# Mini steering servo, 2.2 kg·cm

**Who and why**
- Owners of 1/12 scale model cars who need a replacement steering servo.
- A three-wire hobby servo: motor, gearing, position feedback and control in one small case.
- A cheap product. 200,000 a year.

**Performance**
- 2.2 kg·cm (0.216 N·m) at stall on 6 V, drawing no more than 4.2 W. It also runs on 4.8 V.
- 60° in 0.16 s or less, unloaded, at 6 V.
- 60° each way for pulses 0.7 ms either side of 1.5 ms, every 20 ms.
- Play at the shaft: 1° at most.
- Duty: mostly under a third of stall torque. The linkage jams now and then.

**Must fit**
- Posts 37.5 mm apart, with a window at the foot of one for the lead. Width up to 17.5 mm.
- Up to 22 mm below the mounting face and 15.5 mm above it.
- Four rubber grommets at 43.5 x 7.7 mm, neck 4.8 mm across and 2 mm long.
- Shaft on the centreline, 6.8 mm from the grommets' centre toward the lead.
- Our horns: 28-tooth spline, 6.45 mm over the tips, 6 mm at the roots, 3.5 mm long; 2.6 mm tapping screw.
- Receiver pins: three, 0.64 mm square, at 2.54 mm.
- Mass: 25 g at most, with lead.

**Environment**
- Dust and damp air. It needn't be waterproof. The lead gets tugged.

**Making it**
- We mould small plastic parts and assemble by hand.
- Our ordinary mouldings scatter too much for fine running fits. Finer tooling can be ordered, but only where the function needs it.

**Design reasoning**

## What the horn asks of the case

The worst case is a jammed linkage at stall. On a 10 mm horn, 0.216 N·m is 21.6 N sideways, about 2 mm above the case. A motor that draws 4.2 W at 6 V takes 0.7 A. An N20-frame motor of that rating gives 2 mN·m at stall and 13,000 rpm free, so the gearing must multiply torque by more than 108 after losses. The speed target, 375°/s or 62.5 rpm, caps the ratio at 208:1.

I choose 182:1:

- Torque: 2 mN·m x 182 x 0.65, less 3% in the transistor bridge, is 0.23 N·m.
- Speed: 13,000 / 182 is 71 rpm, or 428°/s.

The 65% gear efficiency is an estimate. The target holds down to about 61%.

## Folding 182:1 into a narrow box

| Choice | Taken | Weighed against it | Why that loses |
|---|---|---|---|
| Stages | four spur stages | three | After 5.9:1, two stages of 5.6:1 remain. An 11-tooth, module 0.3 pinion then needs a wheel of 18.3 mm, and the widest case allowed has 15.7 mm inside |
| Train | folded on two pins | every gear on its own pin, in line | The centres add up to 31.2 mm. From the shaft to the far wall there are at most 24.7 mm |
| Case | three parts with a gear deck | aluminium, same shape | The plastic parts weigh about 7 g. Aluminium is twice as dense and takes the servo from 20 to 27 g |
| Feedback | potentiometer on the output shaft | magnet and Hall sensor | No wear, but dearer, in a cheap product |

Stages are 10:59 at module 0.2, 11:41 twice at 0.3, and 9:20 at 0.6. Gears 1 and 3 share the middle pin, 8.7 mm from the output. Gear 2 turns on the outer pin, 7.8 mm further on. The motor stands upright, shaft up, 6.9 mm from the middle pin. Its flats, 10 mm apart, lie across the case, which leaves 1.6 mm between motor and board for a 0.8 mm wall. Turned the other way, its 12 mm would leave 0.6 mm.

## The pin that wants to stand on the motor

Folding puts the outer pin only 0.9 mm from the motor's axis, so it can't stand on the deck. It hangs from the top cover, and its lower end enters a small bridge moulded over the motor pinion. The bridge's roof clears the pinion by 0.2 mm. Its round top stands 0.18 mm outside gear 1's tips, so gear 1 still drops straight in.

## Teeth that bear a stall

Small pinions get long, shifted teeth and their wheels short ones. Estimated nominal root stresses at stall, with all play taken up, against yield:

- Gear 1: 38 MPa against 45 for damp PA6.
- Gear 2: 54 MPa against 65 for acetal.
- Gear 3: 75 MPa against 100 for glass-filled nylon. Acetal would yield here.
- Output gear: 53 MPa against 65 for acetal.

Acetal and nylon alternate, so no plastic gear meshes with its own kind.

Gear 1 swells in damp air. At 0.8%, its 6.02 mm tip radius grows by 0.05 mm. The 0.25 modules of tip room used elsewhere would be 0.05 mm here, all of it used up, so the pinion's roots give 0.09 mm.

## Carrying the horn's side load

The output gear runs in the top cover above its teeth and in the deck below them. Horn and tooth forces together put about 57 N on the upper bearing: 27 N from the horn and 30 N from the mesh. Over 6.5 x 1.75 mm that is 5 MPa against acetal's yield of 65, so I buy no ball bearings. How fast the case's glass-filled nylon wears the journal isn't worked out; that needs a running test under load. The lower journal is 4.2 mm because gear 3's wheel passes 0.19 mm from the hub.

Both journals have 0.06 mm of play and the potentiometer's shaft has 0.1 mm, so the case takes the side loads.

A nub on the gear meets two ribs in the cover 90° each way. The controller stays 5° inside them. The potentiometer's track covers 200°, more than the 180° between stops.

## Pieces and how they are made

At 200,000 a year moulds pay for every plastic part we make. The long walls of the case get 0.6° of draft.

| Piece | Material | Process and what it asks |
|---|---|---|
| Top cover, middle case, bottom cover | PA6-GF30 | Injection moulding; walls mostly 0.9 mm; windows in the deck let the mould form the potentiometer's hooks |
| Output gear | acetal | Injection moulding; teeth, upper journal and spline in one mould half, to run true; edge gate on teeth that never mesh |
| Gear 3 / 2 / 1 | PA6-GF30 / acetal / PA6 | Three-plate moulds; three pin gates sunk in the wheel's underside |
| Strain relief | TPE | Injection moulding, with a slide for the lead |
| Board | FR4, 0.8 mm | Etched, placed and reflowed; corners cut for the screws |
| Gear pins, 1.2 mm | bearing steel | Bought, ground |
| Motor with brass pinion, potentiometer, screws, plug, contacts | – | Bought |

The pin bores need ground core pins that hold 0.01 mm, and centres within 0.03 mm. The finer tooling goes here, and to the gear teeth, the output bearings, the motor's nose seat and the spigot that locates the top cover with 0.02 mm a side. The lid's lip has 0.1 mm a side and needs none.

## Wires and control

The board lies under the potentiometer, beside the motor. A microcontroller reads the pulse and the wiper and drives the motor through a bridge rated 4 A. After two seconds of stall it cuts the drive to a third, which brings the motor's 4.2 W down to about 0.5 W.

The flat lead has three 1.2 mm cores and leaves through the strain relief. Two thin wires run to the motor and three to the potentiometer. Each lies in a fold, long enough to solder with the board outside the case.

## Putting it together

1. Press the outer pin into the top cover and the middle pin into the deck.
2. Thread the strain relief onto the lead, then solder and test motor, potentiometer, board and lead as a set on the bench.
3. From below, snap in the potentiometer, cement the motor in its pocket, then stow the board and strain relief.
4. From above, drop in gears 1, 2 and 3 and the output gear, greased.
5. Lower the top cover, fit the bottom cover and drive four 1.6 x 22 mm screws from below.
6. The controller learns both stops.

For service, the same four screws free both covers. The top one gives access to the gears, the bottom one to the electrics.

## Check against the brief

| Target | Verdict |
|---|---|
| 0.216 N·m at 6 V | Not shown yet: 0.23 worked out, 6% over, on an estimated efficiency that is to be tested. Under 61%, the ratio must rise, which eats into the 0.02 s left for the 60° swing. At 4.8 V expect about a fifth less |
| 4.2 W at most | 4.1 W worked out: 0.7 A less 3% in the bridge, plus 8 mA for the logic, at 6 V. The margin is thin and motors vary; to be tested |
| 60° in 0.16 s | 0.14 s at the motor's free speed. Run-up, braking and gear drag must fit into the other 0.02 s; they are still to be worked out, then tested |
| 60° each way | The stops leave 90° and the controller may use 85°; its program is still to be written and tested |
| Play of 1° | **Missed**: about 1.7° by sum. The last mesh alone gives 0.03 mm at 6 mm radius, 0.3°; bearing play and the earlier stages add the rest |
| Posts 37.5 mm, width 17.5 mm | Met: 36.3 x 15.6 mm at the widest seam |
| Window for the lead | Open: it must pass the plug, 7.9 x 2.7 mm, and the strain relief, 6.5 x 4.6 mm. I have to ask for its size |
| 22 mm below, 15.5 mm above | Met: 19.4 and 13.7 mm |
| Grommets, shaft position, spline, plug | Sizes as given; draft takes 0.07 mm off the spline's top, so the horn's grip is to be tested. The 2.6 mm screw gets a 2.1 mm pilot, 8 mm deep; its hold is to be tested too |
| 25 g | About 20 g, estimated; to be weighed |
| Jams | By the nominal estimates a steady stall is within yield; shock and fatigue aren't worked out and must be before release, and there is no clutch. Life to be tested |
| Duty under a third of stall | Up to about 0.5 W of heat in the motor; how warm it gets is still to be worked out |
| Dust and damp | Stepped joints and grease; only the lead's entry is sealed; to be tested |
| Tugged lead | To be tested |
| Cheap | Not costed. Precision moulds and eight hand-soldered wires are the items to watch |

I can't accept the extra play: before release at least 0.7° must come out, by closer fits at the output gear's journals, at gear 3's pin and in the last mesh, whose centres must then be held closer than 0.03 mm, an error that could use up the smaller backlash. This takes still finer tooling, and tighter plastic gears could bind when damp, so play, binding and steering feel are to be tested. None of these closer fits is in the model yet; it still has the looser ones.

design.py (build123d, millimetres) builds the pieces and their assembly, and ends with product, the parts list, where each made piece names the folder of its shop programs. Its other words: bodies: what moves as one, the first standing still; joins: how the copies of a body hold; joints: a tree, each at 0 in the pose drawn; stops: copies that meet at the end of a range; couples: gears, screws, belts and cables; cables: drawn only; order: each copy with the way it comes from, and how far; show: about six seconds of the product at work; yearly: how many are made in a year; spec: the ratings, loads, sizes and flows of such a product; drives: what moves each axis; tools: tool points with their payload. Part 1 of 2:

FILE: design.py
"""Three-wire mini servo, 2.2 kg cm: moulded case, four spur stages, potentiometer feedback."""

from math import acos, cos, pi, radians, sin, tan

from build123d import *


# Case: x runs from the cable end to the motor end, z up from the underside
CASE_L, CASE_W, CORNER_R = 36, 15.3, 1  # at the upper seam
WALL = 0.9
DRAFT = 0.6
FIT, LIP_PLAY, SPIGOT_PLAY = 0.05, 0.1, 0.02  # a side: at seats, at the bottom cover's lip, at the spigot that locates the top cover
LEAD_IN, EDGE_BREAK = 0.3, 0.1
BLEND_R = 0.25
LID_Z, SEAM_Z = 1.8, 16.2
DECK_Z, DECK_T = 17.5, 0.8  # top and thickness of the gear deck
UNDER_DECK_Z = DECK_Z - DECK_T
SLOPE = tan(radians(DRAFT))
FLARE = (SEAM_Z - LID_Z) * SLOPE
FOOT_L, FOOT_W = CASE_L + 2 * FLARE, CASE_W + 2 * FLARE

# Top cover
SHOULDER_Z, STEP_Z, LEDGE_Z, CROWN_Z = 25.3, 27.6, 28.3, 28.7
LEDGE_X = 10
CROWN_W, CROWN_X, CROWN_FOOT_X = 13.6, (-14.2, 14.5), (-16.2, 16.8)
BOSS_D, BOSS_Z = 12.8, 29.3
PANEL_X, PANEL_L, RIM_W, RIM_H = 7.3, 8.8, 0.6, 0.4
DIMPLE_X, DIMPLE_D, DIMPLE_DEPTH = 5.9, 2.5, 0.5
PIP_D, PIP_H = 1.2, 0.2
ROOF_Z = CROWN_Z - WALL
GUSSET_L, GUSSET_H = 4.5, 3  # at the boss of the outer pin

# Ears: four open holes for the grommets of a mini servo bay, 43.5 x 7.7
EAR_SPAN, EAR_Z, EAR_T = 49.5, 19.4, 2
MOUNT_L, MOUNT_W, MOUNT_D, MOUTH_W = 43.5, 7.7, 4.8, 3.4

# Case screws
SCREW_X, SCREW_Y = 16.1, 5.75
SCREW_D, SCREW_L, SCREW_PITCH, HEAD_D, HEAD_H = 1.6, 22, 0.5, 2.8, 0.5  # miniature pan head, JCIS No. 0 type 2
RECESS_D, RECESS_W, RECESS_DEPTH = 1.7, 0.4, 0.8
CLEAR_D, PILOT_D, PILOT_Z, PILOT_MOUTH_H = 1.8, 1.4, 24, 2
COLUMN_R = 1.7
RELIEF_R, RELIEF_H = 1.65, 0.9
SCREWS = [(sx * SCREW_X, sy * SCREW_Y) for sx in (-1, 1) for sy in (-1, 1)]

# Gear train from the motor on, 182 to 1: module, teeth of the pinion, teeth of the wheel. Each pinion stands on top of its wheel.
STAGES = [(0.2, 10, 59), (0.3, 11, 41), (0.3, 11, 41), (0.6, 9, 20)]
# Tooth forms: pressure angle, then in modules the pinion's shift, its addendum and the wheel's
FORMS = [(20, 0.45, 1.35, 0.6), (20, 0.45, 1.35, 0.6), (25, 0.55, 1.4, 0.6), (25, 0.1, 1.1, 0.75)]
BACKLASH = [0.055, 0.05, 0.03, 0.03]  # more where gear 1 swells with damp; with the bearings' play the output has 1.7 degrees
# Room for the mate's tips, in the pinion's roots and in the wheel's; the first stage has more, for gear 1 to swell into
TIP_ROOMS = [(0.45, 0.35), (0.25, 0.25), (0.25, 0.25), (0.25, 0.25)]  # in modules
ROOT_ROUND = 0.4  # in modules
FACES = [0.8, 1.4, 2.7, 3.3]  # of the wheels
# Contact ratios are 1.42, 1.43, 1.33 and 1.23, and stay over 1.05 with every play and the centres' tolerance taken up.
# Nominal root stress at stall, in MPa, as drawn and with the plays taken up: gear 1 (damp nylon, yields at 45) 30 and 38,
# gear 2 (acetal, 65) 38 and 54, gear 3 (glass-filled nylon, 100) 58 and 75, output gear (acetal, 65) 45 and 53.
CENTRES = [module * (pinion + wheel) / 2 for module, pinion, wheel in STAGES]
OUTPUT_X = -6.8
MIDDLE_X = OUTPUT_X + CENTRES[3]
OUTER_X = MIDDLE_X + CENTRES[2]
MOTOR_X = MIDDLE_X + CENTRES[0]
# Gear 3 lies on gear 1, and the two float as one, so wheels that pass over each other stay 0.2 apart at worst
END_PLAY, PASS_GAP = 0.1, 0.4  # up and down, and between the wheels as drawn
THRUST_D, THRUST_H, OVERHANG = 2.8, 0.15, 0.25  # the deck's thrust pad, and gear 2's pinion beyond its mate
FIRST_Z = DECK_Z + THRUST_H + END_PLAY
SECOND_Z = FIRST_Z + FACES[0] + PASS_GAP
THIRD_Z = SECOND_Z + FACES[1] + PASS_GAP
OUTPUT_Z = THIRD_Z + FACES[2] + PASS_GAP
SECOND_TOP_Z = THIRD_Z + FACES[2] + OVERHANG
GEAR_TOP_Z = OUTPUT_Z + FACES[3]
# Three pin gates feed each compound gear; their stubs lie sunk in the wheel's underside, which runs on nothing there
GATE_RING, GATE_D, GATE_WELL_D, GATE_SINKS = 3.4, 0.6, 1.4, (0.2, 0.3, 0.3)

# Gear pins: the middle one is pressed into the deck, the outer one into the top cover; their other ends slide into sockets
PIN_D, MIDDLE_PIN_L, OUTER_PIN_L, PIN_CHAMFER = 1.2, 14, 9, 0.1
MIDDLE_PIN_Z, OUTER_PIN_Z = 14.1, 18.85  # their lower ends
PRESS_D, SLIDE_D, SOCKET_R = 1.19, 1.23, 1.5  # on ground core pins, which hold 0.01, and their centres 0.03
SHOULDER_R, SNOUT_R, SNOUT_L, SNOUT_GAP = 1.9, 1.2, 0.65, 0.1  # the cover's socket reaches down into gear 3

# Bridge over the motor pinion: its round top centres gear 2 and takes the outer pin's end over a ledge; it stands clear of gear 1's way in
BRIDGE_R, BRIDGE_ROOM_R, BRIDGE_FRONT, BRIDGE_TOP_R, BRIDGE_GAP = 2.8, 1.4, 0.3, 1.6, 0.1
BRIDGE_SHOULDER_Z, BRIDGE_ROOF_Z, BRIDGE_TOP_Z = 18.65, 18.8, 19.7

SPLINE_D, SPLINE_ROOT_D, SPLINE_TEETH, SPLINE_TOP_Z, SPLINE_FOOT_Z = 6.45, 6, 28, 33.1, 29.6
SERRATION = [(SPLINE_ROOT_D, -0.44), (SPLINE_D, -0.13), (SPLINE_D, 0.13), (SPLINE_ROOT_D, 0.44)]  # diameter, share of a pitch
JOURNAL_D = 6.5
HUB_D, HUB_Z, HUB_CHAMFER = 4.2, 15.8, 0.2  # the lower journal, which runs in a boss of the deck
BEARING_PLAY = 0.06  # on the diameter, at both journals
HORN_PILOT_D, HORN_PILOT_DEPTH = 2.1, 8
CORING_R, CORING_DEPTH = (2.6, 3.8), 1.6  # between hub and rim
GATE_FLAT_R, GATE_FLAT_W = 6, 2  # an edge gate feeds this flat, on two teeth that never mesh
SLEEVE_R, TRACK_R, TRACK_Z = 4.15, 5.6, 28.5  # the nub's track under the round boss
SLEEVE_Z = GEAR_TOP_Z + END_PLAY
TRAVEL, COMMANDED = 90, 85  # each way: to the stops, and as far as the controller goes
NUB_R, NUB_ANGLE, NUB_H, STOP_T, STOP_L = (4.25, 5.5), 25, 1.15, 1.1, 4.4

# Motor, N20 frame, with its flats across the case; magnets, windings and brushes are plain solids
MOTOR_D, MOTOR_FLATS, MOTOR_L, MOTOR_SHAFT_D, BUSH_PLAY = 12, 10, 15, 1, 0.01
NOSE_D, NOSE_H, NOSE_PLAY, TAIL_D, TAIL_H = 4, 0.6, 0.02, 5, 0.6
ARMATURE_D, ARMATURE_L, AIR_GAP, COMMUTATOR_D = 7.4, 9, 0.25, 2.4
TAG_Y, TAG_L, TAG_W, TAG_T, TAG_DROP = 4, 2.5, 1.2, 0.2, 0.4
PINION_Z, PINION_L = 17.4, 1.2  # the motor comes with its pinion fitted on the plain shaft
MOTOR_REAR_Z = UNDER_DECK_Z - MOTOR_L
POCKET_Z, RIB_T = 3.6, 0.8

# Potentiometer; its track and wiper are left out
POT_W, POT_H, POT_BUSH_D, POT_BUSH_H = 9.6, 5, 3, 0.8
POT_PLAY = 0.1  # of its shaft, more than the output gear's, so that the case's bearings take the side loads
POT_SHAFT_D, POT_FLATS, POT_SHAFT_TOP_Z, KEY_DEPTH, KEY_PLAY = 2, 1.3, 23.5, 8, 0.2
CRUSH_R, CRUSH_L, CRUSH_PITCH, CRUSH = 0.25, 1.5, 0.9, 0.1  # ribs in the output gear that the flats crush, so that no play is left
POT_TAG_X, POT_TAG_PITCH, POT_TAG_DROP = 3.5, 2.5, 0.8
POT_TOP_Z = HUB_Z - END_PLAY - WALL
POT_Z = POT_TOP_Z - POT_H
HOOK_T, HOOK_W, HOOK_BARB, HOOK_NOSE, HOOK_PLAY, WINDOW_L = 0.9, 2.6, 0.3, 1.3, 0.2, 1.3
HOOK_X, CATCH_Z = POT_W / 2 + FIT, POT_Z - HOOK_PLAY
HOOK_ROOT_X = HOOK_X + (UNDER_DECK_Z - POT_Z) * SLOPE

# Board, with its controller toward the bottom cover
BOARD_X, BOARD_W, BOARD_T, BOARD_Z = (-SCREW_X, 2.2), 13.2, 0.8, 5.2
BOARD_CORNER_R = 2
LEDGE_PITCH, LEDGE_Y = 7, 5.8
LIP_H, PROP_L, BOARD_PLAY = 1, 2, 0.2
LEAD_HOLE_D, WIRE_HOLE_D = 0.7, 0.5
LEAD_HOLES = [(-13.1, y) for y in (1.7, 0, -1.7)]  # signal, supply, ground
POT_HOLES = [(-3.5, -4.7), (-2, -4), (-0.5, -3.3)]  # reference, wiper, ground
MOTOR_HOLES = [(1, 0.8), (1, -0.8)]

# Inner wires: each lies in a fold, and is long enough to be soldered with the board outside the case
BEND_R, FOLD_W = 1.8, 3.7
MOTOR_FOLD_X = -6  # on the bottom cover
POT_FOLD_X, POT_FOLD_Z, POT_RAMP_X = -13.2, 7.9, (-6.6, -10.2)  # between potentiometer and board

# Strain relief and lead
CORE_D, WIRE_D = 1.2, 0.6
NOTCH_W, NOTCH_H = 5, 3.6
COLLAR, COLLAR_T, SQUEEZE, GRIP = 0.5, 0.9, 0.5, 0.1
PASSAGE = (3 * CORE_D - GRIP, CORE_D - GRIP)
RELIEF_L, RELIEF_TIP_W, RELIEF_TIP_H = 4, 6, 2.8
LEAD_Z = LID_Z + NOTCH_H / 2
# the lead's middle core from the strain relief to the plug: x, y, z, and the ribbon's lean from upright
LEAD = [(-25.8, 0.3, 4.1, 60), (-29, -0.4, 5.1, 10), (-32.3, -2.1, 5.8, -10), (-36.2, -5.2, 6.3, -15), (-39.6, -9.6, 6.8, -20),
        (-43, -15, 6.9, -20), (-46.3, -20.3, 6.9, -20), (-48.5, -26, 6.9, -25), (-48.9, -31.4, 6.9, -25), (-47.5, -35.7, 6.6, -15),
        (-42.8, -41.3, 6.2, -15), (-37.8, -45.3, 5.8, -5), (-33.8, -47.3, 5.4, 5), (-28.9, -48.2, 4.8, 10), (-21.9, -48.4, 4, 10),
        (-14.5, -48.1, 3.2, 5), (-7, -47.4, 2.5, 5), (-0.8, -46.5, 2, 5), (4.2, -45, 1.8, 5), (7.8, -42.1, 1.8, 5),
        (10.3, -37.8, 1.8, 5), (10.8, -33.2, 1.8, 0), (9, -29.4, 1.8, -15), (4.9, -26.9, 1.7, -30), (-1.5, -25.1, 1.5, -45),
        (-10, -24.5, 1.4, -65)]

# Plug: JR servo plug, three sockets for 0.64 square pins
PLUG_AT, PLUG_ANGLE = (-22.2, -24.6, 0), 178
PLUG_PITCH, PLUG_L, PLUG_W, PLUG_H = 2.54, 14, 7.9, 2.7
PLUG_GRIP_L, PLUG_NOSE_W, PLUG_NOSE_H, PLUG_BEVEL, ENTRY_W = 5, 7.5, 2.5, 0.4, 1
PLUG_CORNER, PLUG_MOUTH_L = 0.25, 0.4
CELL_W, CELL_Z, CELL_L = 1.9, (0.45, 2.35), 13.3
LATCH_X, LATCH_W, LATCH_Z, LATCH_RAMP, WINDOW_END_X = (5.4, 8), 1.3, 1.8, 1.5, 10.5
CONTACT_W, CONTACT_H, CONTACT_T, CONTACT_X = 1.6, 1.65, 0.2, (1.5, 8.1, 13.2)
CRIMP_L, CRIMP_H, LEAF_L, LEAF_W = 1.5, 1.15, 2, 0.7
PLUG_CORE_Z = 1.35

BASE = (Align.CENTER, Align.CENTER, Align.MIN)


def level(z):
    return Plane.XY.offset(z)


def corners(reach):
    """The four corners of the case, out to that distance inside each screw."""
    with BuildSketch() as sketch:
        with GridLocations(2 * (SCREW_X + reach), 2 * (SCREW_Y + reach), 2, 2):
            RectangleRounded(4 * reach, 4 * reach, reach)
    return sketch.sketch


def core_out(length, width, reach, low, high):
    """A drafted block inside the case, from low to high, that leaves the four corners free."""
    with BuildPart() as block:
        with BuildSketch(level(low)):
            Rectangle(length, width)
        extrude(amount=high - low, taper=DRAFT)
        extrude(level(low) * corners(reach), amount=high - low, taper=-DRAFT, mode=Mode.SUBTRACT)
    return block.part


def teeth(stage, pinion, facing):
    """Involute outline of a stage's pinion or wheel. Toward its mate, at the angle facing, a pinion has a tooth and a wheel a gap."""
    module, count = STAGES[stage][0], STAGES[stage][1 if pinion else 2]
    angle, shift, *addenda = FORMS[stage]
    shift, alpha = (shift if pinion else -shift), radians(angle)
    own, mate = addenda if pinion else addenda[::-1]
    base = module * count / 2 * cos(alpha)
    root, tip = module * (count / 2 - mate - TIP_ROOMS[stage][0 if pinion else 1]), module * (count / 2 + own)
    foot, pitch = max(base, root + ROOT_ROUND * module), 2 * pi / count

    def half(r):
        roll = acos(min(base / r, 1))
        return (pi / 2 + 2 * shift * tan(alpha) - BACKLASH[stage] / module / 2) / count + tan(alpha) - alpha - tan(roll) + roll

    def point(r, angle):
        return r * cos(angle), r * sin(angle)

    flank = [foot + (tip - foot) * (k / 4) ** 1.5 for k in range(5)]
    with BuildLine(mode=Mode.PRIVATE) as tooth:
        for side in (-1, 1):
            Spline(*(point(r, side * half(r)) for r in flank))
        ThreePointArc(point(tip, -half(tip)), point(tip, 0), point(tip, half(tip)))
        ThreePointArc(point(foot, half(foot)), point(root, pitch / 2), point(foot, pitch - half(foot)))
    with BuildSketch() as sketch:
        make_face([edge.rotate(Axis.Z, facing + (k if pinion else k + 0.5) * 360 / count) for k in range(count) for edge in tooth.edges()])
    return sketch.sketch


def lead_in(x, y, z, d, size, up):
    """The cone that chamfers a hole's mouth at height z; up is 1 if the mouth looks up, -1 if it looks down."""
    return Solid.make_cone(d / 2 + size, d / 2 - size / 2, 1.5 * size, Plane((x, y, z), z_dir=(0, 0, -up)))


def gate_wells(stage):
    """The wells under a stage's wheel, each round the stub of a gate."""
    sink = GATE_SINKS[stage]
    with BuildPart() as wells:
        with PolarLocations(GATE_RING, 3):
            Cone(GATE_WELL_D / 2, GATE_WELL_D / 2 - sink / 2, sink, align=BASE)
            with Locations((0, 0, sink - PIP_H)):
                Cylinder(GATE_D / 2, PIP_H, align=BASE, mode=Mode.SUBTRACT)
    return wells.part


def make_top_cover():
    skirt = (EAR_Z - SEAM_Z) * SLOPE
    ear_w, end, bore = CASE_W - 2 * skirt, CASE_L / 2, JOURNAL_D + 2 * (SPLINE_FOOT_Z - BOSS_Z) * SLOPE + BEARING_PLAY
    snout_z, boss_z = SLEEVE_Z - SNOUT_L, SECOND_TOP_Z + END_PLAY
    with BuildPart() as room:
        add(core_out(CASE_L - 2 * WALL, CASE_W - 2 * WALL, COLUMN_R, SEAM_Z, ROOF_Z))
        with BuildSketch(Plane.XZ):
            Polygon((-end, SEAM_Z), (end, SEAM_Z), (end, SHOULDER_Z - WALL), (LEDGE_X - WALL, STEP_Z - WALL + LEAD_IN),
                    (LEDGE_X - WALL - LEAD_IN, LEDGE_Z - WALL), (-LEDGE_X, LEDGE_Z - WALL), (-end, SHOULDER_Z - WALL), align=None)
        extrude(amount=CASE_W, both=True, mode=Mode.INTERSECT)
        with BuildSketch(Plane.XZ):
            Polygon((CROWN_X[0], SHOULDER_Z - WALL), (CROWN_X[1] - LEAD_IN, SHOULDER_Z - WALL),
                    (CROWN_X[1] - WALL, ROOF_Z), (CROWN_X[0] + WALL, ROOF_Z), align=None)
        extrude(amount=CROWN_W / 2 - WALL, both=True)
        fillet(room.faces().sort_by(Axis.Z)[-1].edges(), BLEND_R)
        # track of the output gear's nub, and the sleeve round the output shaft
        with BuildSketch(level(ROOF_Z)):
            with Locations((OUTPUT_X, 0)):
                Circle(TRACK_R)
        extrude(amount=TRACK_Z - ROOF_Z, taper=DRAFT)
        with BuildSketch(level(TRACK_Z)):
            with Locations((OUTPUT_X, 0)):
                Circle(SLEEVE_R)
        extrude(amount=SLEEVE_Z - TRACK_Z, taper=DRAFT, mode=Mode.SUBTRACT)
        # ribs that stop the nub
        stop = 180 - TRAVEL - NUB_ANGLE
        with BuildSketch(level(SLEEVE_Z + END_PLAY)):
            for side in (-1, 1):
                with Locations(Location((OUTPUT_X, 0), side * stop)):
                    with Locations((SLEEVE_R - WALL / 2 + STOP_L / 2, -side * STOP_T / 2)):
                        Rectangle(STOP_L, STOP_T)
        extrude(amount=TRACK_Z - SLEEVE_Z - END_PLAY, mode=Mode.SUBTRACT)
        # boss of the middle pin: a thrust shoulder and a snout
        with Locations((MIDDLE_X, 0, SLEEVE_Z)):
            Cylinder(SHOULDER_R, ROOF_Z - SLEEVE_Z, align=BASE, mode=Mode.SUBTRACT)
        with Locations((MIDDLE_X, 0, snout_z)):
            Cylinder(SNOUT_R, SNOUT_L, align=BASE, mode=Mode.SUBTRACT)
        # boss of the outer pin, with three gussets
        with BuildSketch(level(boss_z)):
            with Locations((OUTER_X, 0)):
                Circle(SOCKET_R)
        extrude(amount=ROOF_Z - boss_z, taper=-DRAFT, mode=Mode.SUBTRACT)
        with BuildSketch(*[Plane.XZ.rotated((0, 0, angle)).move(Location((OUTER_X, 0, ROOF_Z))) for angle in (-90, 0, 90)]):
            Polygon((0, 0), (0, -GUSSET_H), (SOCKET_R, -GUSSET_H), (GUSSET_L, 0), align=None)
        extrude(amount=RIB_T / 2, both=True, mode=Mode.SUBTRACT)
        # pad that keeps the wall even under the dimple
        with Locations((DIMPLE_X, 0, ROOF_Z - LEAD_IN)):
            Cone(PIP_D / 2, DIMPLE_D / 2 + DIMPLE_DEPTH, LEAD_IN, align=BASE, mode=Mode.SUBTRACT)

    with BuildPart() as cover:
        # under the ears the end walls lean inward, for the lower half of the mould
        with BuildSketch(level(SEAM_Z)):
            RectangleRounded(CASE_L - 2 * skirt, CASE_W, CORNER_R)
        with BuildSketch(level(EAR_Z)):
            RectangleRounded(CASE_L, ear_w, CORNER_R)
        loft(ruled=True)
        with BuildSketch(level(EAR_Z)):
            RectangleRounded(CASE_L, ear_w, CORNER_R)
        extrude(amount=LEDGE_Z - EAR_Z, taper=DRAFT)
        # shoulders: a ramp at the cable end, a step and a ramp at the motor end
        with BuildSketch(Plane.XZ):
            Polygon((-end, SEAM_Z), (end, SEAM_Z), (end, SHOULDER_Z), (LEDGE_X, STEP_Z), (LEDGE_X, LEDGE_Z),
                    (-LEDGE_X, LEDGE_Z), (-end, SHOULDER_Z), align=None)
        extrude(amount=CASE_W, both=True, mode=Mode.INTERSECT)
        tops = cover.faces().filter_by(lambda face: face.normal_at().Z > 0.5)
        fillet([edge for edge in tops.edges() if abs(abs(edge.center().X) - LEDGE_X) > FIT], BLEND_R)
        with BuildSketch(Plane.XZ):
            Polygon((CROWN_FOOT_X[0], SHOULDER_Z), (CROWN_FOOT_X[1], SHOULDER_Z), (CROWN_X[1], CROWN_Z), (CROWN_X[0], CROWN_Z), align=None)
        extrude(amount=CROWN_W / 2, both=True)
        # ears
        with BuildSketch(level(EAR_Z)):
            RectangleRounded(EAR_SPAN, ear_w, CORNER_R)
        extrude(amount=EAR_T, taper=DRAFT)
        with BuildSketch(level(EAR_Z)):
            with GridLocations(MOUNT_L, MOUNT_W, 2, 2):
                Circle(MOUNT_D / 2)
            with GridLocations(EAR_SPAN, MOUNT_W, 2, 2):
                Rectangle(EAR_SPAN - MOUNT_L, MOUTH_W)
        extrude(amount=EAR_T, mode=Mode.SUBTRACT)
        # round boss, label rim, and the dimple with its pip
        with Locations((OUTPUT_X, 0, CROWN_Z)):
            Cylinder(BOSS_D / 2, BOSS_Z - CROWN_Z, align=BASE)
        with BuildSketch(level(CROWN_Z)):
            with Locations((PANEL_X, 0)):
                Rectangle(PANEL_L, CROWN_W)
                Rectangle(PANEL_L - 2 * RIM_W, CROWN_W - 2 * RIM_W, mode=Mode.SUBTRACT)
        extrude(amount=RIM_H)
        ball = (DIMPLE_D**2 / 4 + DIMPLE_DEPTH**2) / (2 * DIMPLE_DEPTH)
        with Locations((DIMPLE_X, 0, CROWN_Z - DIMPLE_DEPTH + ball)):
            Sphere(ball, rotation=(90, 0, 0), mode=Mode.SUBTRACT)
        with Locations((DIMPLE_X, 0, CROWN_Z - DIMPLE_DEPTH - FIT)):
            Cylinder(PIP_D / 2, PIP_H + FIT, align=BASE)
        add(room.part, mode=Mode.SUBTRACT)
        # upper bearing of the output shaft, pin sockets and screw pilots
        with Locations((OUTPUT_X, 0, SLEEVE_Z)):
            Cone(bore / 2 + (BOSS_Z - SLEEVE_Z) * SLOPE, bore / 2, BOSS_Z - SLEEVE_Z, align=BASE, mode=Mode.SUBTRACT)
        add(lead_in(OUTPUT_X, 0, SLEEVE_Z, bore, LEAD_IN, -1), mode=Mode.SUBTRACT)
        for x, d, mouth, floor in ((MIDDLE_X, SLIDE_D, snout_z, MIDDLE_PIN_Z + MIDDLE_PIN_L + END_PLAY), (OUTER_X, PRESS_D, boss_z, OUTER_PIN_Z + OUTER_PIN_L)):
            with Locations((x, 0, mouth)):
                Cylinder(d / 2, floor - mouth, align=BASE, mode=Mode.SUBTRACT)
            add(lead_in(x, 0, mouth, d, LEAD_IN, -1), mode=Mode.SUBTRACT)
        with Locations([(x, y, SEAM_Z) for x, y in SCREWS]):
            Cylinder(PILOT_D / 2, PILOT_Z - SEAM_Z, align=BASE, mode=Mode.SUBTRACT)
            Cone(CLEAR_D / 2 + FIT, CLEAR_D / 2, PILOT_MOUTH_H, align=BASE, mode=Mode.SUBTRACT)
    return cover.part


def make_middle_case():
    step_z = SEAM_Z - WALL
    spigot_l, spigot_w = CASE_L - 2 * (WALL + SPIGOT_PLAY), CASE_W - 2 * (WALL + SPIGOT_PLAY)
    bore, bore_z = HUB_D + BEARING_PLAY, HUB_Z - END_PLAY
    with BuildPart() as room:
        add(core_out(FOOT_L - 2 * WALL, FOOT_W - 2 * WALL, COLUMN_R, LID_Z, step_z))
        with BuildSketch(level(step_z)):
            Rectangle(spigot_l - 2 * WALL, spigot_w - 2 * WALL)
        extrude(amount=UNDER_DECK_Z - step_z)
        fillet(room.faces().sort_by(Axis.Z)[-1].edges(), BLEND_R)
        extrude(level(step_z) * corners(COLUMN_R + WALL), amount=UNDER_DECK_Z - step_z, mode=Mode.SUBTRACT)
        with Locations((MOTOR_X, 0, step_z)):
            Cylinder(MOTOR_D / 2 + FIT, UNDER_DECK_Z - step_z, align=BASE)
        # motor pocket: a cross wall at each flat, a rib at each round side
        lean = (UNDER_DECK_Z - POCKET_Z) * SLOPE
        with BuildSketch(level(POCKET_Z)):
            with Locations((MOTOR_X, 0)):
                with GridLocations(MOTOR_FLATS + 2 * (FIT + lean) + RIB_T, 0, 2, 1):
                    Rectangle(RIB_T, FOOT_W)
                with GridLocations(0, MOTOR_D + 2 * (FIT + lean) + WALL, 1, 2):
                    Rectangle(RIB_T, WALL)
        extrude(amount=UNDER_DECK_Z - POCKET_Z, taper=-DRAFT, mode=Mode.SUBTRACT)
        # boss under the middle pin
        socket_z = MIDDLE_PIN_Z - WALL
        with BuildSketch(level(socket_z)):
            with Locations((MIDDLE_X, 0)):
                Circle(SOCKET_R)
            with Locations((MOTOR_X, 0)):
                Rectangle(MOTOR_FLATS + 2 * (FIT + lean), MOTOR_D, mode=Mode.SUBTRACT)
        extrude(amount=UNDER_DECK_Z - socket_z, taper=-DRAFT, mode=Mode.SUBTRACT)
        # boss round the output gear's lower bearing
        with BuildSketch(level(POT_TOP_Z)):
            with Locations((OUTPUT_X, 0)):
                Circle(HUB_D / 2 + WALL)
        extrude(amount=UNDER_DECK_Z - POT_TOP_Z, taper=-DRAFT, mode=Mode.SUBTRACT)
        # stepped ribs: ledges for the board below, guides above that close on the potentiometer and keep it from turning
        for z, y in ((BOARD_Z + BOARD_T, LEDGE_Y), (POT_Z, POT_W / 2 + POT_H * SLOPE - FIT)):
            with BuildSketch(level(z)):
                with Locations((OUTPUT_X, 0)):
                    with GridLocations(LEDGE_PITCH, y + FOOT_W / 2, 2, 2):
                        Rectangle(RIB_T + 2 * (z - BOARD_Z - BOARD_T) * SLOPE, FOOT_W / 2 - y)
            extrude(amount=UNDER_DECK_Z - z, taper=-DRAFT, mode=Mode.SUBTRACT)
        # two hooks that hold the potentiometer up against that boss
        with BuildPart(mode=Mode.SUBTRACT):
            with BuildSketch(Plane.XZ.shift_origin((OUTPUT_X, 0, 0))):
                Polygon((HOOK_ROOT_X, UNDER_DECK_Z), (HOOK_X, CATCH_Z), (POT_W / 2 - HOOK_BARB, CATCH_Z),
                        (POT_W / 2 - HOOK_BARB, CATCH_Z - LEAD_IN), (HOOK_X + FIT, CATCH_Z - HOOK_NOSE),
                        (HOOK_X + HOOK_T - FIT, CATCH_Z - HOOK_NOSE), (HOOK_ROOT_X + HOOK_T, UNDER_DECK_Z), align=None)
                mirror(about=Plane.YZ)
            extrude(amount=HOOK_W / 2, both=True)

    with BuildPart() as bridge:
        with Locations((OUTER_X, 0, DECK_Z)):
            Cylinder(BRIDGE_R, BRIDGE_SHOULDER_Z - DECK_Z, align=BASE)
        split(bisect_by=Plane.YZ.offset(MOTOR_X - BRIDGE_FRONT))
        with Locations((OUTER_X, 0, BRIDGE_SHOULDER_Z)):
            Cylinder(BRIDGE_TOP_R, BRIDGE_TOP_Z - BRIDGE_SHOULDER_Z, align=BASE)
        chamfer(bridge.faces().sort_by(Axis.Z)[-1].edges(), EDGE_BREAK)
        with Locations((MOTOR_X, 0, DECK_Z)):
            Cylinder(BRIDGE_ROOM_R, BRIDGE_ROOF_Z - DECK_Z, align=BASE, mode=Mode.SUBTRACT)

    with BuildPart() as case:
        with BuildSketch(level(LID_Z)):
            RectangleRounded(FOOT_L, FOOT_W, CORNER_R + FLARE)
        extrude(amount=SEAM_Z - LID_Z, taper=DRAFT)
        # the gear deck stands proud and locates the top cover
        add(core_out(spigot_l, spigot_w, COLUMN_R + LIP_PLAY, SEAM_Z, DECK_Z))
        chamfer(case.faces().sort_by(Axis.Z)[-1].edges(), LEAD_IN)
        add(room.part, mode=Mode.SUBTRACT)
        # lower bearing of the output gear, and under its floor the seat of the potentiometer's bush
        with BuildSketch(level(bore_z)):
            with Locations((OUTPUT_X, 0)):
                Circle(bore / 2)
        extrude(amount=DECK_Z - bore_z, taper=-DRAFT, mode=Mode.SUBTRACT)
        add(lead_in(OUTPUT_X, 0, DECK_Z, bore, LEAD_IN, 1), mode=Mode.SUBTRACT)
        with Locations((OUTPUT_X, 0, POT_TOP_Z)):
            Cylinder(POT_BUSH_D / 2 + FIT, WALL, align=BASE, mode=Mode.SUBTRACT)
        add(lead_in(OUTPUT_X, 0, POT_TOP_Z, POT_BUSH_D + 2 * FIT, LEAD_IN, -1), mode=Mode.SUBTRACT)
        # seat of the motor's nose, and the bridge over it
        with Locations((MOTOR_X, 0, UNDER_DECK_Z)):
            Cylinder((NOSE_D + NOSE_PLAY) / 2, DECK_T, align=BASE, mode=Mode.SUBTRACT)
        add(lead_in(MOTOR_X, 0, UNDER_DECK_Z, NOSE_D + NOSE_PLAY, LEAD_IN / 2, -1), mode=Mode.SUBTRACT)
        add(bridge.part)
        # thrust pad under gear 1, and the pin sockets
        with Locations((MIDDLE_X, 0, DECK_Z)):
            Cylinder(THRUST_D / 2, THRUST_H, align=BASE)
        for x, d, floor, mouth in ((MIDDLE_X, PRESS_D, MIDDLE_PIN_Z, DECK_Z + THRUST_H), (OUTER_X, SLIDE_D, BRIDGE_ROOF_Z, BRIDGE_TOP_Z)):
            with Locations((x, 0, floor)):
                Cylinder(d / 2, mouth - floor, align=BASE, mode=Mode.SUBTRACT)
            add(lead_in(x, 0, mouth, d, LEAD_IN, 1), mode=Mode.SUBTRACT)
        # windows through which the mould forms the hooks' barbs
        with Locations((OUTPUT_X, 0, UNDER_DECK_Z)):
            with GridLocations(2 * HOOK_ROOT_X - WINDOW_L, 0, 2, 1):
                Box(WINDOW_L, HOOK_W + 2 * LEAD_IN, DECK_T, align=BASE, mode=Mode.SUBTRACT)
        # screw holes, and the notch for the strain relief
        with BuildSketch(level(LID_Z)):
            with Locations(SCREWS):
                Circle(CLEAR_D / 2 + FLARE - FIT)
        extrude(amount=SEAM_Z - LID_Z, taper=DRAFT, mode=Mode.SUBTRACT)
        with Locations((-FOOT_L / 2, 0, LID_Z)):
            Box(3 * WALL, NOTCH_W, NOTCH_H, align=BASE, mode=Mode.SUBTRACT)
    return case.part


def make_bottom_cover():
    lip_l, lip_w = FOOT_L - 2 * (WALL + LIP_PLAY), FOOT_W - 2 * (WALL + LIP_PLAY)
    with BuildPart() as lid:
        with BuildSketch(level(LID_Z)):
            RectangleRounded(FOOT_L, FOOT_W, CORNER_R + FLARE)
        extrude(amount=-LID_Z, taper=DRAFT)
        fillet(lid.faces().sort_by(Axis.Z)[0].edges(), LEAD_IN)
        # corners relieved for the screw heads
        extrude(corners(RELIEF_R), amount=RELIEF_H, mode=Mode.SUBTRACT)
        # locating lip, hollowed down to the floor
        add(core_out(lip_l, lip_w, COLUMN_R + LIP_PLAY, LID_Z, LID_Z + LIP_H))
        chamfer(lid.faces().sort_by(Axis.Z)[-1].edges(), LEAD_IN)
        with BuildSketch(level(WALL)):
            Rectangle(lip_l - 2 * WALL, lip_w - 2 * WALL)
            add(corners(COLUMN_R + WALL), mode=Mode.SUBTRACT)
            with Locations((MOTOR_X, 0)):
                Rectangle(MOTOR_FLATS - 2 * WALL, lip_w + 2 * LIP_PLAY)
            with Locations((-lip_l / 2 + WALL, 0)):
                Rectangle(2 * (WALL + LIP_PLAY), RELIEF_TIP_W + COLLAR + LEAD_IN)
        extrude(amount=LID_Z + LIP_H - WALL, mode=Mode.SUBTRACT)
        floor = lid.faces().filter_by(Plane.XY).filter_by_position(Axis.Z, WALL - FIT, WALL + FIT).sort_by(SortBy.AREA)[-1]
        fillet(floor.edges(), BLEND_R)
        # props that keep the board under its ledges
        with BuildSketch(level(WALL)):
            with Locations((OUTPUT_X, 0)):
                with GridLocations(LEDGE_PITCH, 2 * LEDGE_Y + WALL - LEAD_IN, 2, 2):
                    Rectangle(PROP_L, WALL)
        extrude(amount=BOARD_Z - BOARD_PLAY - WALL, taper=DRAFT)
        with Locations(SCREWS):
            Cylinder(CLEAR_D / 2, LID_Z, align=BASE, mode=Mode.SUBTRACT)
    return lid.part


def make_output_gear():
    face, foot = FACES[3], HUB_Z - OUTPUT_Z
    spline_foot, top = SPLINE_FOOT_Z - OUTPUT_Z, SPLINE_TOP_Z - OUTPUT_Z
    with BuildPart() as gear:
        # wheel, with the flat for its gate
        with BuildSketch():
            add(teeth(3, False, 0))
            Rectangle(GATE_FLAT_R, GATE_FLAT_W, align=(Align.MAX, Align.CENTER))
            split(bisect_by=Plane.YZ.offset(-GATE_FLAT_R))
        extrude(amount=face)
        # upper and lower journal
        with BuildSketch(level(face)):
            Circle(JOURNAL_D / 2 + (spline_foot - face) * SLOPE)
        extrude(amount=spline_foot - face, taper=DRAFT)
        with BuildSketch(level(foot)):
            Circle(HUB_D / 2)
        extrude(amount=-foot, taper=-DRAFT)
        fillet(gear.faces().filter_by(GeomType.CONE).edges().filter_by(GeomType.CIRCLE).filter_by_position(Axis.Z, -FIT, face + FIT), BLEND_R)
        chamfer(gear.faces().sort_by(Axis.Z)[0].edges(), HUB_CHAMFER)
        # groove that cores the wheel out from below
        with BuildSketch(Plane.XZ) as groove:
            with Locations((sum(CORING_R) / 2, 0)):
                Trapezoid(CORING_R[1] - CORING_R[0], CORING_DEPTH, 90 - 2 * DRAFT, align=(Align.CENTER, Align.MIN))
            fillet(groove.vertices().group_by(Axis.Y)[-1], BLEND_R)
        revolve(axis=Axis.Z, mode=Mode.SUBTRACT)
        with BuildSketch(level(spline_foot)):
            Polygon(*[Vector(d / 2, 0).rotate(Axis.Z, (k + part) * 360 / SPLINE_TEETH) for k in range(SPLINE_TEETH) for d, part in SERRATION], align=None)
        extrude(amount=top - spline_foot, taper=DRAFT)
        # stop nub, rooted between the idle teeth
        with BuildSketch(Plane.XZ.rotated((0, 0, 180 - NUB_ANGLE))):
            with Locations((NUB_R[0], 0)):
                Rectangle(NUB_R[1] - NUB_R[0], face + NUB_H, align=Align.MIN)
        revolve(axis=Axis.Z, revolution_arc=2 * NUB_ANGLE)
        # socket for the potentiometer's flats, pilot for the horn screw
        with BuildSketch(level(foot + KEY_DEPTH)):
            Circle((POT_SHAFT_D + KEY_PLAY) / 2)
            Rectangle(POT_FLATS + KEY_PLAY, JOURNAL_D, mode=Mode.INTERSECT)
        extrude(amount=-KEY_DEPTH, taper=-DRAFT, mode=Mode.SUBTRACT)
        chamfer(gear.faces().sort_by(Axis.Z)[0].inner_wires().edges(), LEAD_IN)
        with Locations((0, 0, foot + KEY_DEPTH - CRUSH_L)):
            with GridLocations(POT_FLATS + 2 * (CRUSH_R - CRUSH), CRUSH_PITCH, 2, 2):
                Cylinder(CRUSH_R, CRUSH_L, align=BASE)
        with BuildSketch(level(top)):
            Circle(HORN_PILOT_D / 2)
        extrude(amount=-HORN_PILOT_DEPTH, taper=DRAFT, mode=Mode.SUBTRACT)
        add(lead_in(0, 0, top, HORN_PILOT_D, EDGE_BREAK, 1), mode=Mode.SUBTRACT)
    return gear.part


def make_first_gear():
    top = THIRD_Z - FIRST_Z
    with BuildPart() as gear:
        extrude(teeth(0, False, 0), amount=FACES[0])
        extrude(level(FACES[0]) * teeth(1, True, 0), amount=top - FACES[0])
        Cylinder(SLIDE_D / 2, top, align=BASE, mode=Mode.SUBTRACT)
        add(lead_in(0, 0, 0, SLIDE_D, LEAD_IN, -1), mode=Mode.SUBTRACT)
        add(gate_wells(0), mode=Mode.SUBTRACT)
    return gear.part


def make_second_gear():
    hollow, seat, top = BRIDGE_TOP_R + BRIDGE_GAP, BRIDGE_TOP_Z + END_PLAY - SECOND_Z, SECOND_TOP_Z - SECOND_Z
    with BuildPart() as gear:
        extrude(teeth(1, False, 180), amount=FACES[1])
        extrude(level(FACES[1]) * teeth(2, True, 180), amount=top - FACES[1])
        # hollow that sits on the bridge, and the bore, which the pin enters from above
        Cylinder(hollow, seat, align=BASE, mode=Mode.SUBTRACT)
        add(lead_in(0, 0, 0, 2 * hollow, LEAD_IN, -1), mode=Mode.SUBTRACT)
        Cylinder(SLIDE_D / 2, top, align=BASE, mode=Mode.SUBTRACT)
        add(lead_in(0, 0, top, SLIDE_D, LEAD_IN, 1), mode=Mode.SUBTRACT)
        add(gate_wells(1), mode=Mode.SUBTRACT)
    return gear.part


def make_third_gear():
    top = GEAR_TOP_Z - THIRD_Z
    with BuildPart() as gear:
        extrude(teeth(2, False, 0), amount=FACES[2])
        extrude(level(FACES[2]) * teeth(3, True, 180), amount=top - FACES[2])
        Cylinder(SLIDE_D / 2, top, align=BASE, mode=Mode.SUBTRACT)
        add(lead_in(0, 0, 0, SLIDE_D, LEAD_IN, -1), mode=Mode.SUBTRACT)
        # room for the cover's snout
        with Locations((0, 0, top - SNOUT_L - SNOUT_GAP)):
            Cylinder(SNOUT_R + SNOUT_GAP, SNOUT_L + SNOUT_GAP, align=BASE, mode=Mode.SUBTRACT)
        add(gate_wells(2), mode=Mode.SUBTRACT)
    return gear.part


def make_motor_pinion():
    with BuildPart() as pinion:
        extrude(teeth(0, True, 180), amount=PINION_L)
        Cylinder(MOTOR_SHAFT_D / 2, PINION_L, align=BASE, mode=Mode.SUBTRACT)
    return pinion.part


def make_strain_relief():
    """The case wall lies between x = 0 and x = WALL; the passage is stretched over the lead, and the bottom cover squeezes the neck."""
    collar_w, collar_h = RELIEF_TIP_W + COLLAR, NOTCH_H + 2 * COLLAR
    with BuildPart() as relief:
        with BuildSketch(Plane.YZ.offset(-RELIEF_L)):
            RectangleRounded(RELIEF_TIP_W, RELIEF_TIP_H, WALL)
        with BuildSketch(Plane.YZ):
            RectangleRounded(collar_w, collar_h, WALL)
        loft(ruled=True)
        with BuildSketch(Plane.YZ):
            Rectangle(NOTCH_W, NOTCH_H + SQUEEZE)
        extrude(amount=WALL + FIT)
        with BuildSketch(Plane.YZ.offset(WALL + FIT)):
            RectangleRounded(collar_w, collar_h, COLLAR)
        extrude(amount=COLLAR_T)
        with BuildSketch(Plane.YZ):
            SlotOverall(*PASSAGE)
        extrude(amount=RELIEF_L, both=True, mode=Mode.SUBTRACT)
    return relief.part


def make_control_board():
    """The controller is on top; the board is fitted upside down, so its y is the case's -y."""
    with BuildPart() as board:
        with BuildSketch():
            with Locations((sum(BOARD_X) / 2, 0)):
                Rectangle(BOARD_X[1] - BOARD_X[0], BOARD_W)
            add(corners(BOARD_CORNER_R), mode=Mode.SUBTRACT)
            for holes, d in ((LEAD_HOLES, LEAD_HOLE_D), (POT_HOLES + MOTOR_HOLES, WIRE_HOLE_D)):
                with Locations([(x, -y) for x, y in holes]):
                    Circle(d / 2, mode=Mode.SUBTRACT)
        extrude(amount=BOARD_T)
    return board.part


def solder_tag(drop):
    """A terminal that hangs down by drop and is laid over toward the cable end."""
    with BuildPart() as tag:
        Box(TAG_T, TAG_W, drop, align=(Align.MAX, Align.CENTER, Align.MIN))
        Box(TAG_L, TAG_W, TAG_T, align=(Align.MAX, Align.CENTER, Align.CENTER))
    return tag.part


def make_motor():
    """Can, magnets and brush cap; the front face is at z = 0."""
    with BuildPart() as motor:
        with BuildSketch():
            Circle(MOTOR_D / 2)
            Rectangle(MOTOR_FLATS, MOTOR_D, mode=Mode.INTERSECT)
        extrude(amount=-MOTOR_L)
        chamfer(motor.faces().sort_by(Axis.Z)[-1].edges(), LEAD_IN)
        Cylinder(NOSE_D / 2, NOSE_H, align=BASE)
        with Locations((0, 0, -MOTOR_L - TAIL_H)):
            Cylinder(TAIL_D / 2, TAIL_H, align=BASE)
        with Locations((0, 0, -MOTOR_L - TAG_DROP)):
            with GridLocations(0, 2 * TAG_Y, 1, 2):
                add(solder_tag(TAG_DROP))
        # room between the magnets, and the two bushes
        with Locations((0, 0, WALL - MOTOR_L)):
            Cylinder(ARMATURE_D / 2 + AIR_GAP, MOTOR_L - 2 * WALL, align=BASE, mode=Mode.SUBTRACT)
        with Locations((0, 0, -MOTOR_L)):
            Cylinder((MOTOR_SHAFT_D + BUSH_PLAY) / 2, MOTOR_L + NOSE_H, align=BASE, mode=Mode.SUBTRACT)
    return motor.part


def make_motor_rotor():
    with BuildPart() as rotor:
        with Locations((0, 0, END_PLAY - MOTOR_L)):
            Cylinder(MOTOR_SHAFT_D / 2, PINION_Z + PINION_L - MOTOR_REAR_Z - END_PLAY, align=BASE)
        chamfer(rotor.faces().sort_by(Axis.Z)[-1].edges(), EDGE_BREAK)
        # three wound poles, and the commutator with the thrust washers
        with BuildSketch(level(-2 * WALL)):
            Circle(ARMATURE_D / 2)
            with PolarLocations(ARMATURE_D / 2, 3):
                Rectangle(ARMATURE_D / 2, WALL, mode=Mode.SUBTRACT)
        extrude(amount=-ARMATURE_L)
        with Locations((0, 0, WALL + END_PLAY - MOTOR_L)):
            Cylinder(COMMUTATOR_D / 2, MOTOR_L - 2 * (WALL + END_PLAY), align=BASE)
    return rotor.part


def make_potentiometer():
    """The mounting face is at z = 0."""
    with BuildPart() as pot:
        with BuildSketch():
            RectangleRounded(POT_W, POT_W, CORNER_R / 2)
        extrude(amount=-POT_H)
        chamfer(pot.faces().sort_by(Axis.Z)[-1].edges(), LEAD_IN)
        Cylinder(POT_BUSH_D / 2, POT_BUSH_H, align=BASE)
        with Locations((POT_TAG_X, 0, -POT_H - POT_TAG_DROP)):
            with GridLocations(0, POT_TAG_PITCH, 1, 3):
                add(solder_tag(POT_TAG_DROP))
        with Locations((0, 0, WALL - POT_H)):
            Cylinder((POT_SHAFT_D + POT_PLAY) / 2, POT_H + POT_BUSH_H, align=BASE, mode=Mode.SUBTRACT)
    return pot.part


def make_potentiometer_shaft():
    foot, flats, top = WALL - POT_H + END_PLAY, POT_BUSH_H, POT_SHAFT_TOP_Z - POT_TOP_Z
    with BuildPart() as shaft:
        with Locations((0, 0, foot)):
            Cylinder(POT_SHAFT_D / 2, flats - foot, align=BASE)
        with BuildSketch(level(flats)):
            Circle(POT_SHAFT_D / 2)
            Rectangle(POT_FLATS, JOURNAL_D, mode=Mode.INTERSECT)
        extrude(amount=top - flats)
        chamfer(shaft.faces().sort_by(Axis.Z)[-1].edges(), LEAD_IN)
    return shaft.part


def gear_pin(length):
    with BuildPart() as pin:
        Cylinder(PIN_D / 2, length, align=BASE)
        chamfer(pin.edges().filter_by(GeomType.CIRCLE), PIN_CHAMFER)
    return pin.part


def make_middle_pin():
    return gear_pin(MIDDLE_PIN_L)


def make_outer_pin():
    return gear_pin(OUTER_PIN_L)


def make_case_screw():
    with BuildPart() as screw:
        with BuildSketch(Plane.XZ):
            Polygon((0, -SCREW_L), (SCREW_D / 2 - LEAD_IN, -SCREW_L), (SCREW_D / 2, SCREW_PITCH - SCREW_L), (SCREW_D / 2, 0),
                    (HEAD_D / 2, 0), (HEAD_D / 2, HEAD_H), (0, HEAD_H), align=None)
        revolve(axis=Axis.Z)
        fillet(screw.faces().sort_by(Axis.Z)[-1].edges(), HEAD_H / 2)
        # cross recess
        for plane in (Plane.XZ, Plane.YZ):
            with BuildSketch(plane):
                Polygon((-RECESS_D / 2, HEAD_H), (-RECESS_W, HEAD_H - RECESS_DEPTH), (RECESS_W, HEAD_H - RECESS_DEPTH), (RECESS_D / 2, HEAD_H), align=None)
            extrude(amount=RECESS_W / 2, both=True, mode=Mode.SUBTRACT)
    return screw.part


def make_plug_housing():
    """The wires enter at x = 0, the receiver's pins at x = PLUG_L."""
    from_rear = (Align.MIN, Align.CENTER, Align.MIN)
    cells = [(0, k * PLUG_PITCH) for k in (-1, 0, 1)]
    with BuildPart() as plug:
        # nose with the two bevels that key it, and the wider grip
        with BuildSketch(Plane.YZ) as nose:
            with Locations((0, PLUG_H - PLUG_NOSE_H / 2)):
                Rectangle(PLUG_NOSE_W, PLUG_NOSE_H)
            chamfer(nose.vertices().group_by(Axis.Y)[0], PLUG_BEVEL)
        extrude(amount=PLUG_L)
        chamfer(plug.faces().sort_by(Axis.X)[-1].edges().filter_by(Axis.Z), PLUG_CORNER)
        Box(PLUG_GRIP_L, PLUG_W, PLUG_H, align=from_rear)
        with Locations(cells):
            with Locations((0, 0, CELL_Z[0])):
                Box(CELL_L, CELL_W, CELL_Z[1] - CELL_Z[0], align=from_rear, mode=Mode.SUBTRACT)
            with Locations((LATCH_X[0], 0, CELL_Z[1])):
                Box(WINDOW_END_X - LATCH_X[0], CELL_W, PLUG_H, align=from_rear, mode=Mode.SUBTRACT)
            with Locations((PLUG_L, 0, PLUG_CORE_Z)):
                Box(PLUG_GRIP_L, ENTRY_W, ENTRY_W, mode=Mode.SUBTRACT)
        with Locations((LATCH_X[1], 0, CELL_Z[1])):
            Box(WINDOW_END_X - LATCH_X[1], 2 * PLUG_PITCH, PLUG_H, align=from_rear, mode=Mode.SUBTRACT)
        # the walls between the cells end short of the rear
        with Locations((0, 0, CELL_Z[0])):
            Box(PLUG_MOUTH_L, 2 * PLUG_PITCH, CELL_Z[1] - CELL_Z[0], align=from_rear, mode=Mode.SUBTRACT)
        # latches that drop behind the contacts
        with BuildSketch(*[Plane.XZ.offset(y) for _, y in cells]):
            Polygon((LATCH_X[0], CELL_Z[1]), (LATCH_X[1] - LATCH_RAMP, CELL_Z[1]), (LATCH_X[1], LATCH_Z), (LATCH_X[1], PLUG_H), (LATCH_X[0], PLUG_H), align=None)
        extrude(amount=LATCH_W / 2, both=True)
    return plug.part


def make_plug_contact():
    """Crimp socket; its floor is at z = 0, and x is the housing's."""
    from_rear = (Align.MIN, Align.CENTER, Align.MIN)
    rear, box, front = CONTACT_X
    with BuildPart() as contact:
        with Locations((box, 0, 0)):
            Box(front - box, CONTACT_W, CONTACT_H, align=from_rear)
        with Locations((rear, 0, 0)):
            Box(box - rear, CONTACT_W, CRIMP_H, align=from_rear)
        with Locations((rear, 0, CONTACT_T)):
            Box(front - rear, CONTACT_W - 2 * CONTACT_T, CONTACT_H - 2 * CONTACT_T, align=from_rear, mode=Mode.SUBTRACT)
        # crimp on the strands, and the leaf that presses on the pin
        with Locations((LATCH_X[0], 0, 0)):
            Box(CRIMP_L, CONTACT_W, CRIMP_H, align=from_rear)
        with BuildSketch(level(CONTACT_H)):
            with Locations((WINDOW_END_X, 0)):
                Rectangle(LEAF_L + LEAF_W, CONTACT_W - 2 * CONTACT_T)
            with Locations((WINDOW_END_X - (LEAF_L + LEAF_W) / 2, 0)):
                SlotOverall(LEAF_L, LEAF_W, mode=Mode.SUBTRACT)
        extrude(amount=-CONTACT_T, mode=Mode.SUBTRACT)
    return contact.part

PLUG = Location(PLUG_AT, PLUG_ANGLE)

if __name__ == "__main__":
    case_screw, plug_contact = make_case_screw(), make_plug_contact()
    assembly = Compound(children=[
        Location((0, 0, 0)) * make_middle_case(),  # Middle case-1
        Location((0, 0, 0)) * make_top_cover(),  # Top cover-1
        Location((0, 0, 0)) * make_bottom_cover(),  # Bottom cover-1
        *[Location((x, y, RELIEF_H), (180, 0, 0)) * case_screw for x, y in SCREWS],  # Case screw
        Location((OUTPUT_X, 0, OUTPUT_Z)) * make_output_gear(),  # Output gear-1
        Location((MIDDLE_X, 0, THIRD_Z)) * make_third_gear(),  # Third gear-1
        Location((OUTER_X, 0, SECOND_Z)) * make_second_gear(),  # Second gear-1
        Location((MIDDLE_X, 0, FIRST_Z)) * make_first_gear(),  # First gear-1
        Location((MIDDLE_X, 0, MIDDLE_PIN_Z)) * make_middle_pin(),  # Middle pin-1
        Location((OUTER_X, 0, OUTER_PIN_Z)) * make_outer_pin(),  # Outer pin-1
        Location((MOTOR_X, 0, UNDER_DECK_Z)) * make_motor(),  # Motor-1
        Location((MOTOR_X, 0, UNDER_DECK_Z)) * make_motor_rotor(),  # Motor rotor-1
        Location((MOTOR_X, 0, PINION_Z)) * make_motor_pinion(),  # Motor pinion-1
        Location((OUTPUT_X, 0, POT_TOP_Z)) * make_potentiometer(),  # Potentiometer-1
        Location((OUTPUT_X, 0, POT_TOP_Z)) * make_potentiometer_shaft(),  # Potentiometer shaft-1
        Location((0, 0, BOARD_Z + BOARD_T), (180, 0, 0)) * make_control_board(),  # Control board-1
        Location((-FOOT_L / 2, 0, LEAD_Z)) * make_strain_relief(),  # Strain relief-1
        PLUG * make_plug_housing(),  # Plug housing-1
        *[PLUG * Location((0, k * PLUG_PITCH, CELL_Z[0])) * plug_contact for k in (1, 0, -1)],  # Plug contact
    ])


def stations(*points):
    """Points of a cable on the case, each (place, direction)."""
    return [["case", [round(v, 2) for v in Vector(at)], [round(v, 3) for v in Vector(way).normalized()]] for at, way in points]


def tangents(line):
    """The direction of a line of points at each of them but its ends."""
    return [((after - here).normalized() + (here - before).normalized()).normalized() for before, here, after in zip(line, line[1:], line[2:])]


def lead_core(k):
    """Core k of the flat lead, from its hole in the board to its contact in the plug: 0 signal, 1 supply, 2 ground."""
    across, ahead = 1 - k, (PLUG * Location((1, 0, 0))).position - PLUG.position
    inside, outside = -FOOT_L / 2 + WALL + FIT + COLLAR_T, -FOOT_L / 2 - RELIEF_L
    line = [Vector(outside, 0, LEAD_Z), *(Vector(s[:3]) for s in LEAD), Vector(PLUG_AT) + Vector(0, 0, PLUG_CORE_Z)]
    hole, entry, outlet = Vector(*LEAD_HOLES[k], BOARD_Z), Vector(inside, across * CORE_D, LEAD_Z), Vector(outside, across * CORE_D, LEAD_Z)
    free = []
    for here, way, (*_, lean) in zip(line[1:], tangents(line), LEAD):
        left = Vector(0, 0, 1).cross(way).normalized()
        free.append(here + (way.cross(left) * cos(radians(lean)) - left * sin(radians(lean))) * across * CORE_D)
    in_plug = [(PLUG * Location((x, across * PLUG_PITCH, PLUG_CORE_Z))).position for x in (0, LATCH_X[0])]
    bend = TangentArc(entry, hole, tangent=(1, 0, 0))
    return stations(*((bend @ part, -(bend % part)) for part in (1, 0.5, 0)), (outlet, (-1, 0, 0)),
                    *zip(free, tangents([outlet, *free, in_plug[0]])), *((at, ahead) for at in in_plug))


def folded(*points):
    """A wire from the first point to the last, bent round those between."""
    wire = FilletPolyline(*points, radius=BEND_R).wire()
    count = round(wire.length / (BEND_R / 2))
    return stations(*((wire @ (k / count), wire % (k / count)) for k in range(count + 1)))


def motor_wire(k):
    (x, y), side, z = MOTOR_HOLES[k], 1 - 2 * k, MOTOR_REAR_Z - TAG_DROP
    return folded((MOTOR_X - TAG_L, side * TAG_Y, z), (MOTOR_FOLD_X, y + side * (FOLD_W + FIT), z), (MOTOR_FOLD_X, y, z), (x, y, z), (x, y, BOARD_Z))


def pot_wire(k):
    """The three folds lie one inside the other."""
    (x, y), tag_y, tag_z = POT_HOLES[k], (1 - k) * POT_TAG_PITCH, POT_Z - POT_TAG_DROP
    outward = POT_HOLES[-1][1] - y
    lane, fold = y + FOLD_W + 2 * outward, POT_FOLD_X - outward
    return folded((OUTPUT_X + POT_TAG_X - TAG_L, tag_y, tag_z), (POT_RAMP_X[0], tag_y, tag_z), (POT_RAMP_X[1], lane, POT_FOLD_Z),
                  (fold, lane, POT_FOLD_Z), (fold, y, POT_FOLD_Z), (x, y, POT_FOLD_Z), (x, y, BOARD_Z + BOARD_T))


MOTOR = f"brushed DC motor N20, 6 V, 13000 rpm, 2 mN m and 0.7 A at stall, with its brass pinion fitted, module {STAGES[0][0]}, {STAGES[0][1]} teeth"
POT = f"rotary potentiometer 5 kOhm linear, 200 deg, shaft {POT_SHAFT_D} with two flats"
UP, DOWN = [0, 0, 1], [0, 0, -1]


def hinge(name, body, x, z):
    return {"name": name, "type": "hinge", "on": "case", "moves": body, "at": [x, 0, z], "axis": UP}


def mesh(stage, follows, drive, pinion, wheel):
    return {"follows": follows, "drive": drive, "ratio": -STAGES[stage][2] / STAGES[stage][1], "between": [pinion, wheel]}


product = {
    "name": "Mini servo, 2.2 kg cm",
    "yearly": 200000,
    "pieces": {
        "Middle case": {"folder": "middle_case", "material": "PA6-GF30", "finish": "#2e2c2f plastic"},
        "Top cover": {"folder": "top_cover", "material": "PA6-GF30", "finish": "#2e2c2f plastic"},
        "Bottom cover": {"folder": "bottom_cover", "material": "PA6-GF30", "finish": "#2e2c2f plastic"},
        "Output gear": {"folder": "output_gear", "material": "acetal (POM)", "finish": "#e0e2b8 plastic"},
        "Third gear": {"folder": "third_gear", "material": "PA6-GF30", "finish": "#e0e2b8 plastic"},
        "Second gear": {"folder": "second_gear", "material": "acetal (POM)", "finish": "white plastic"},
        "First gear": {"folder": "first_gear", "material": "PA6", "finish": "#e0e2b8 plastic"},
        "Strain relief": {"folder": "strain_relief", "material": "TPE", "finish": "black rubber"},
        "Control board": {"folder": "control_board", "material": "FR4", "finish": "green plastic"},
        "Middle pin": {"bought": f"hardened ground dowel pin {PIN_D} x {MIDDLE_PIN_L}", "material": "bearing steel 100Cr6", "finish": "steel"},
        "Outer pin": {"bought": f"hardened ground dowel pin {PIN_D} x {OUTER_PIN_L}", "material": "bearing steel 100Cr6", "finish": "steel"},
        "Case screw": {"bought": f"thread-forming screw {SCREW_D} x {SCREW_L}, low pan head, cross recess", "material": "steel", "finish": "zinc steel",
                       "threads": [{"male": True, "d": SCREW_D, "pitch": -SCREW_PITCH, "from": [0, 0, 0], "to": [0, 0, -SCREW_L]}]},
        "Motor": {"bought": MOTOR, "material": "steel", "finish": "zinc steel", "grams": 4.2},
        "Motor rotor": {"bought": MOTOR, "material": "steel", "finish": "steel", "grams": 1.8},
        "Motor pinion": {"bought": MOTOR, "material": "brass", "finish": "brass", "grams": 0.03},
        "Potentiometer": {"bought": POT, "material": "PBT-GF30", "finish": "black plastic", "grams": 1},
        "Potentiometer shaft": {"bought": POT, "material": "brass", "finish": "brass", "grams": 0.3},
        "Plug housing": {"bought": "JR servo plug housing, 3 ways at 2.54", "material": "PA6", "finish": "#323134 plastic", "grams": 0.2},
        "Plug contact": {"bought": "crimp socket contact for a 0.64 pin, 3 A, gold flashed", "material": "phosphor bronze", "finish": "gold", "grams": 0.07},
    },
    "bodies": {
        "case": ["Middle case-1"],
        "output shaft": ["Output gear-1", "Potentiometer shaft-1"],
        "third gear": ["Third gear-1"],
        "second gear": ["Second gear-1"],
        "first gear": ["First gear-1"],
        "rotor": ["Motor rotor-1", "Motor pinion-1"],
    },
    "joins": [
        ["Middle pin-1", "Middle case-1", "press"],
        ["Outer pin-1", "Top cover-1", "press"],
        ["Motor-1", "Middle case-1", "glue"],  # a dab of rubber cement; the pocket takes the torque, and the bottom cover backs it
        ["Potentiometer-1", "Middle case-1", "snap"],
        ["Output gear-1", "Potentiometer shaft-1", "press"],  # by hand, on the crush ribs; the flats key it
        *[[f"Plug contact-{k}", "Plug housing-1", "snap"] for k in (1, 2, 3)],
    ],
    "joints": [
        {**hinge("output", "output shaft", OUTPUT_X, CROWN_Z), "range": [-TRAVEL, TRAVEL]},
        hinge("gear 3", "third gear", MIDDLE_X, OUTPUT_Z),
        hinge("gear 2", "second gear", OUTER_X, THIRD_Z),
        hinge("gear 1", "first gear", MIDDLE_X, SECOND_Z),
        hinge("motor", "rotor", MOTOR_X, UNDER_DECK_Z),
    ],
    "stops": [{"joint": "output", "at": at, "between": ["Output gear-1", "Top cover-1"]} for at in (-TRAVEL, TRAVEL)],
    "couples": [
        mesh(3, "gear 3", "output", "Third gear-1", "Output gear-1"),
        mesh(2, "gear 2", "gear 3", "Second gear-1", "Third gear-1"),
        mesh(1, "gear 1", "gear 2", "First gear-1", "Second gear-1"),
        mesh(0, "motor", "gear 1", "Motor pinion-1", "First gear-1"),
    ],
    # 2 mN m x 182 x 0.65, less 3% in the bridge, = 0.23 N m at stall; 13000 rpm / 182 = 428 degrees a second.
    # After two seconds of stall the controller cuts the motor back to a third.
    "drives": [{"joint": "output", "by": ["Motor-1", "Motor rotor-1"], "rated": 0.072, "peak": 0.216, "speed": 420, "brake": False}],
    "tools": [{"on": "Output gear-1", "at": [OUTPUT_X, 0, SPLINE_TOP_Z], "payload_kg": 2.2}],
    # Supply: 4.8 to 6 V, 0.7 A at stall, from the receiver through the plug, on the red and brown cores (26 AWG) to J1.
    # Logic: 3.3 V, 8 mA, from the regulator U2 to the controller U1, and on two wires (30 AWG) from J3 to the potentiometer's track.
    # Command: a pulse every 20 ms, on the orange core to J1 and U1; 1.5 ms is the centre, 0.7 ms off it 60 degrees, 1 ms or more off it 85.
    # Motor: 0.7 A from the bridge Q1 to Q4 (rated 4 A), switched by U1, on two wires (30 AWG) from J2.
    # Position: the potentiometer's wiper, on the third wire from J3 to U1, which keeps the readings at both stops and stays 5 degrees inside them.
    # There is no brake, fan, fuse or stop button: the receiver limits the current, and the drive ends when the pulses or the supply end.
    "cables": [
        *[{"d": CORE_D, "finish": colour, "through": lead_core(k)} for k, colour in enumerate(("#f5b514 plastic", "#d8402a plastic", "#6e4034 plastic"))],
        *[{"d": WIRE_D, "finish": colour, "through": motor_wire(k)} for k, colour in enumerate(("red plastic", "black plastic"))],
        *[{"d": WIRE_D, "finish": colour, "through": pot_wire(k)} for k, colour in enumerate(("red plastic", "yellow plastic", "green plastic"))],
    ],
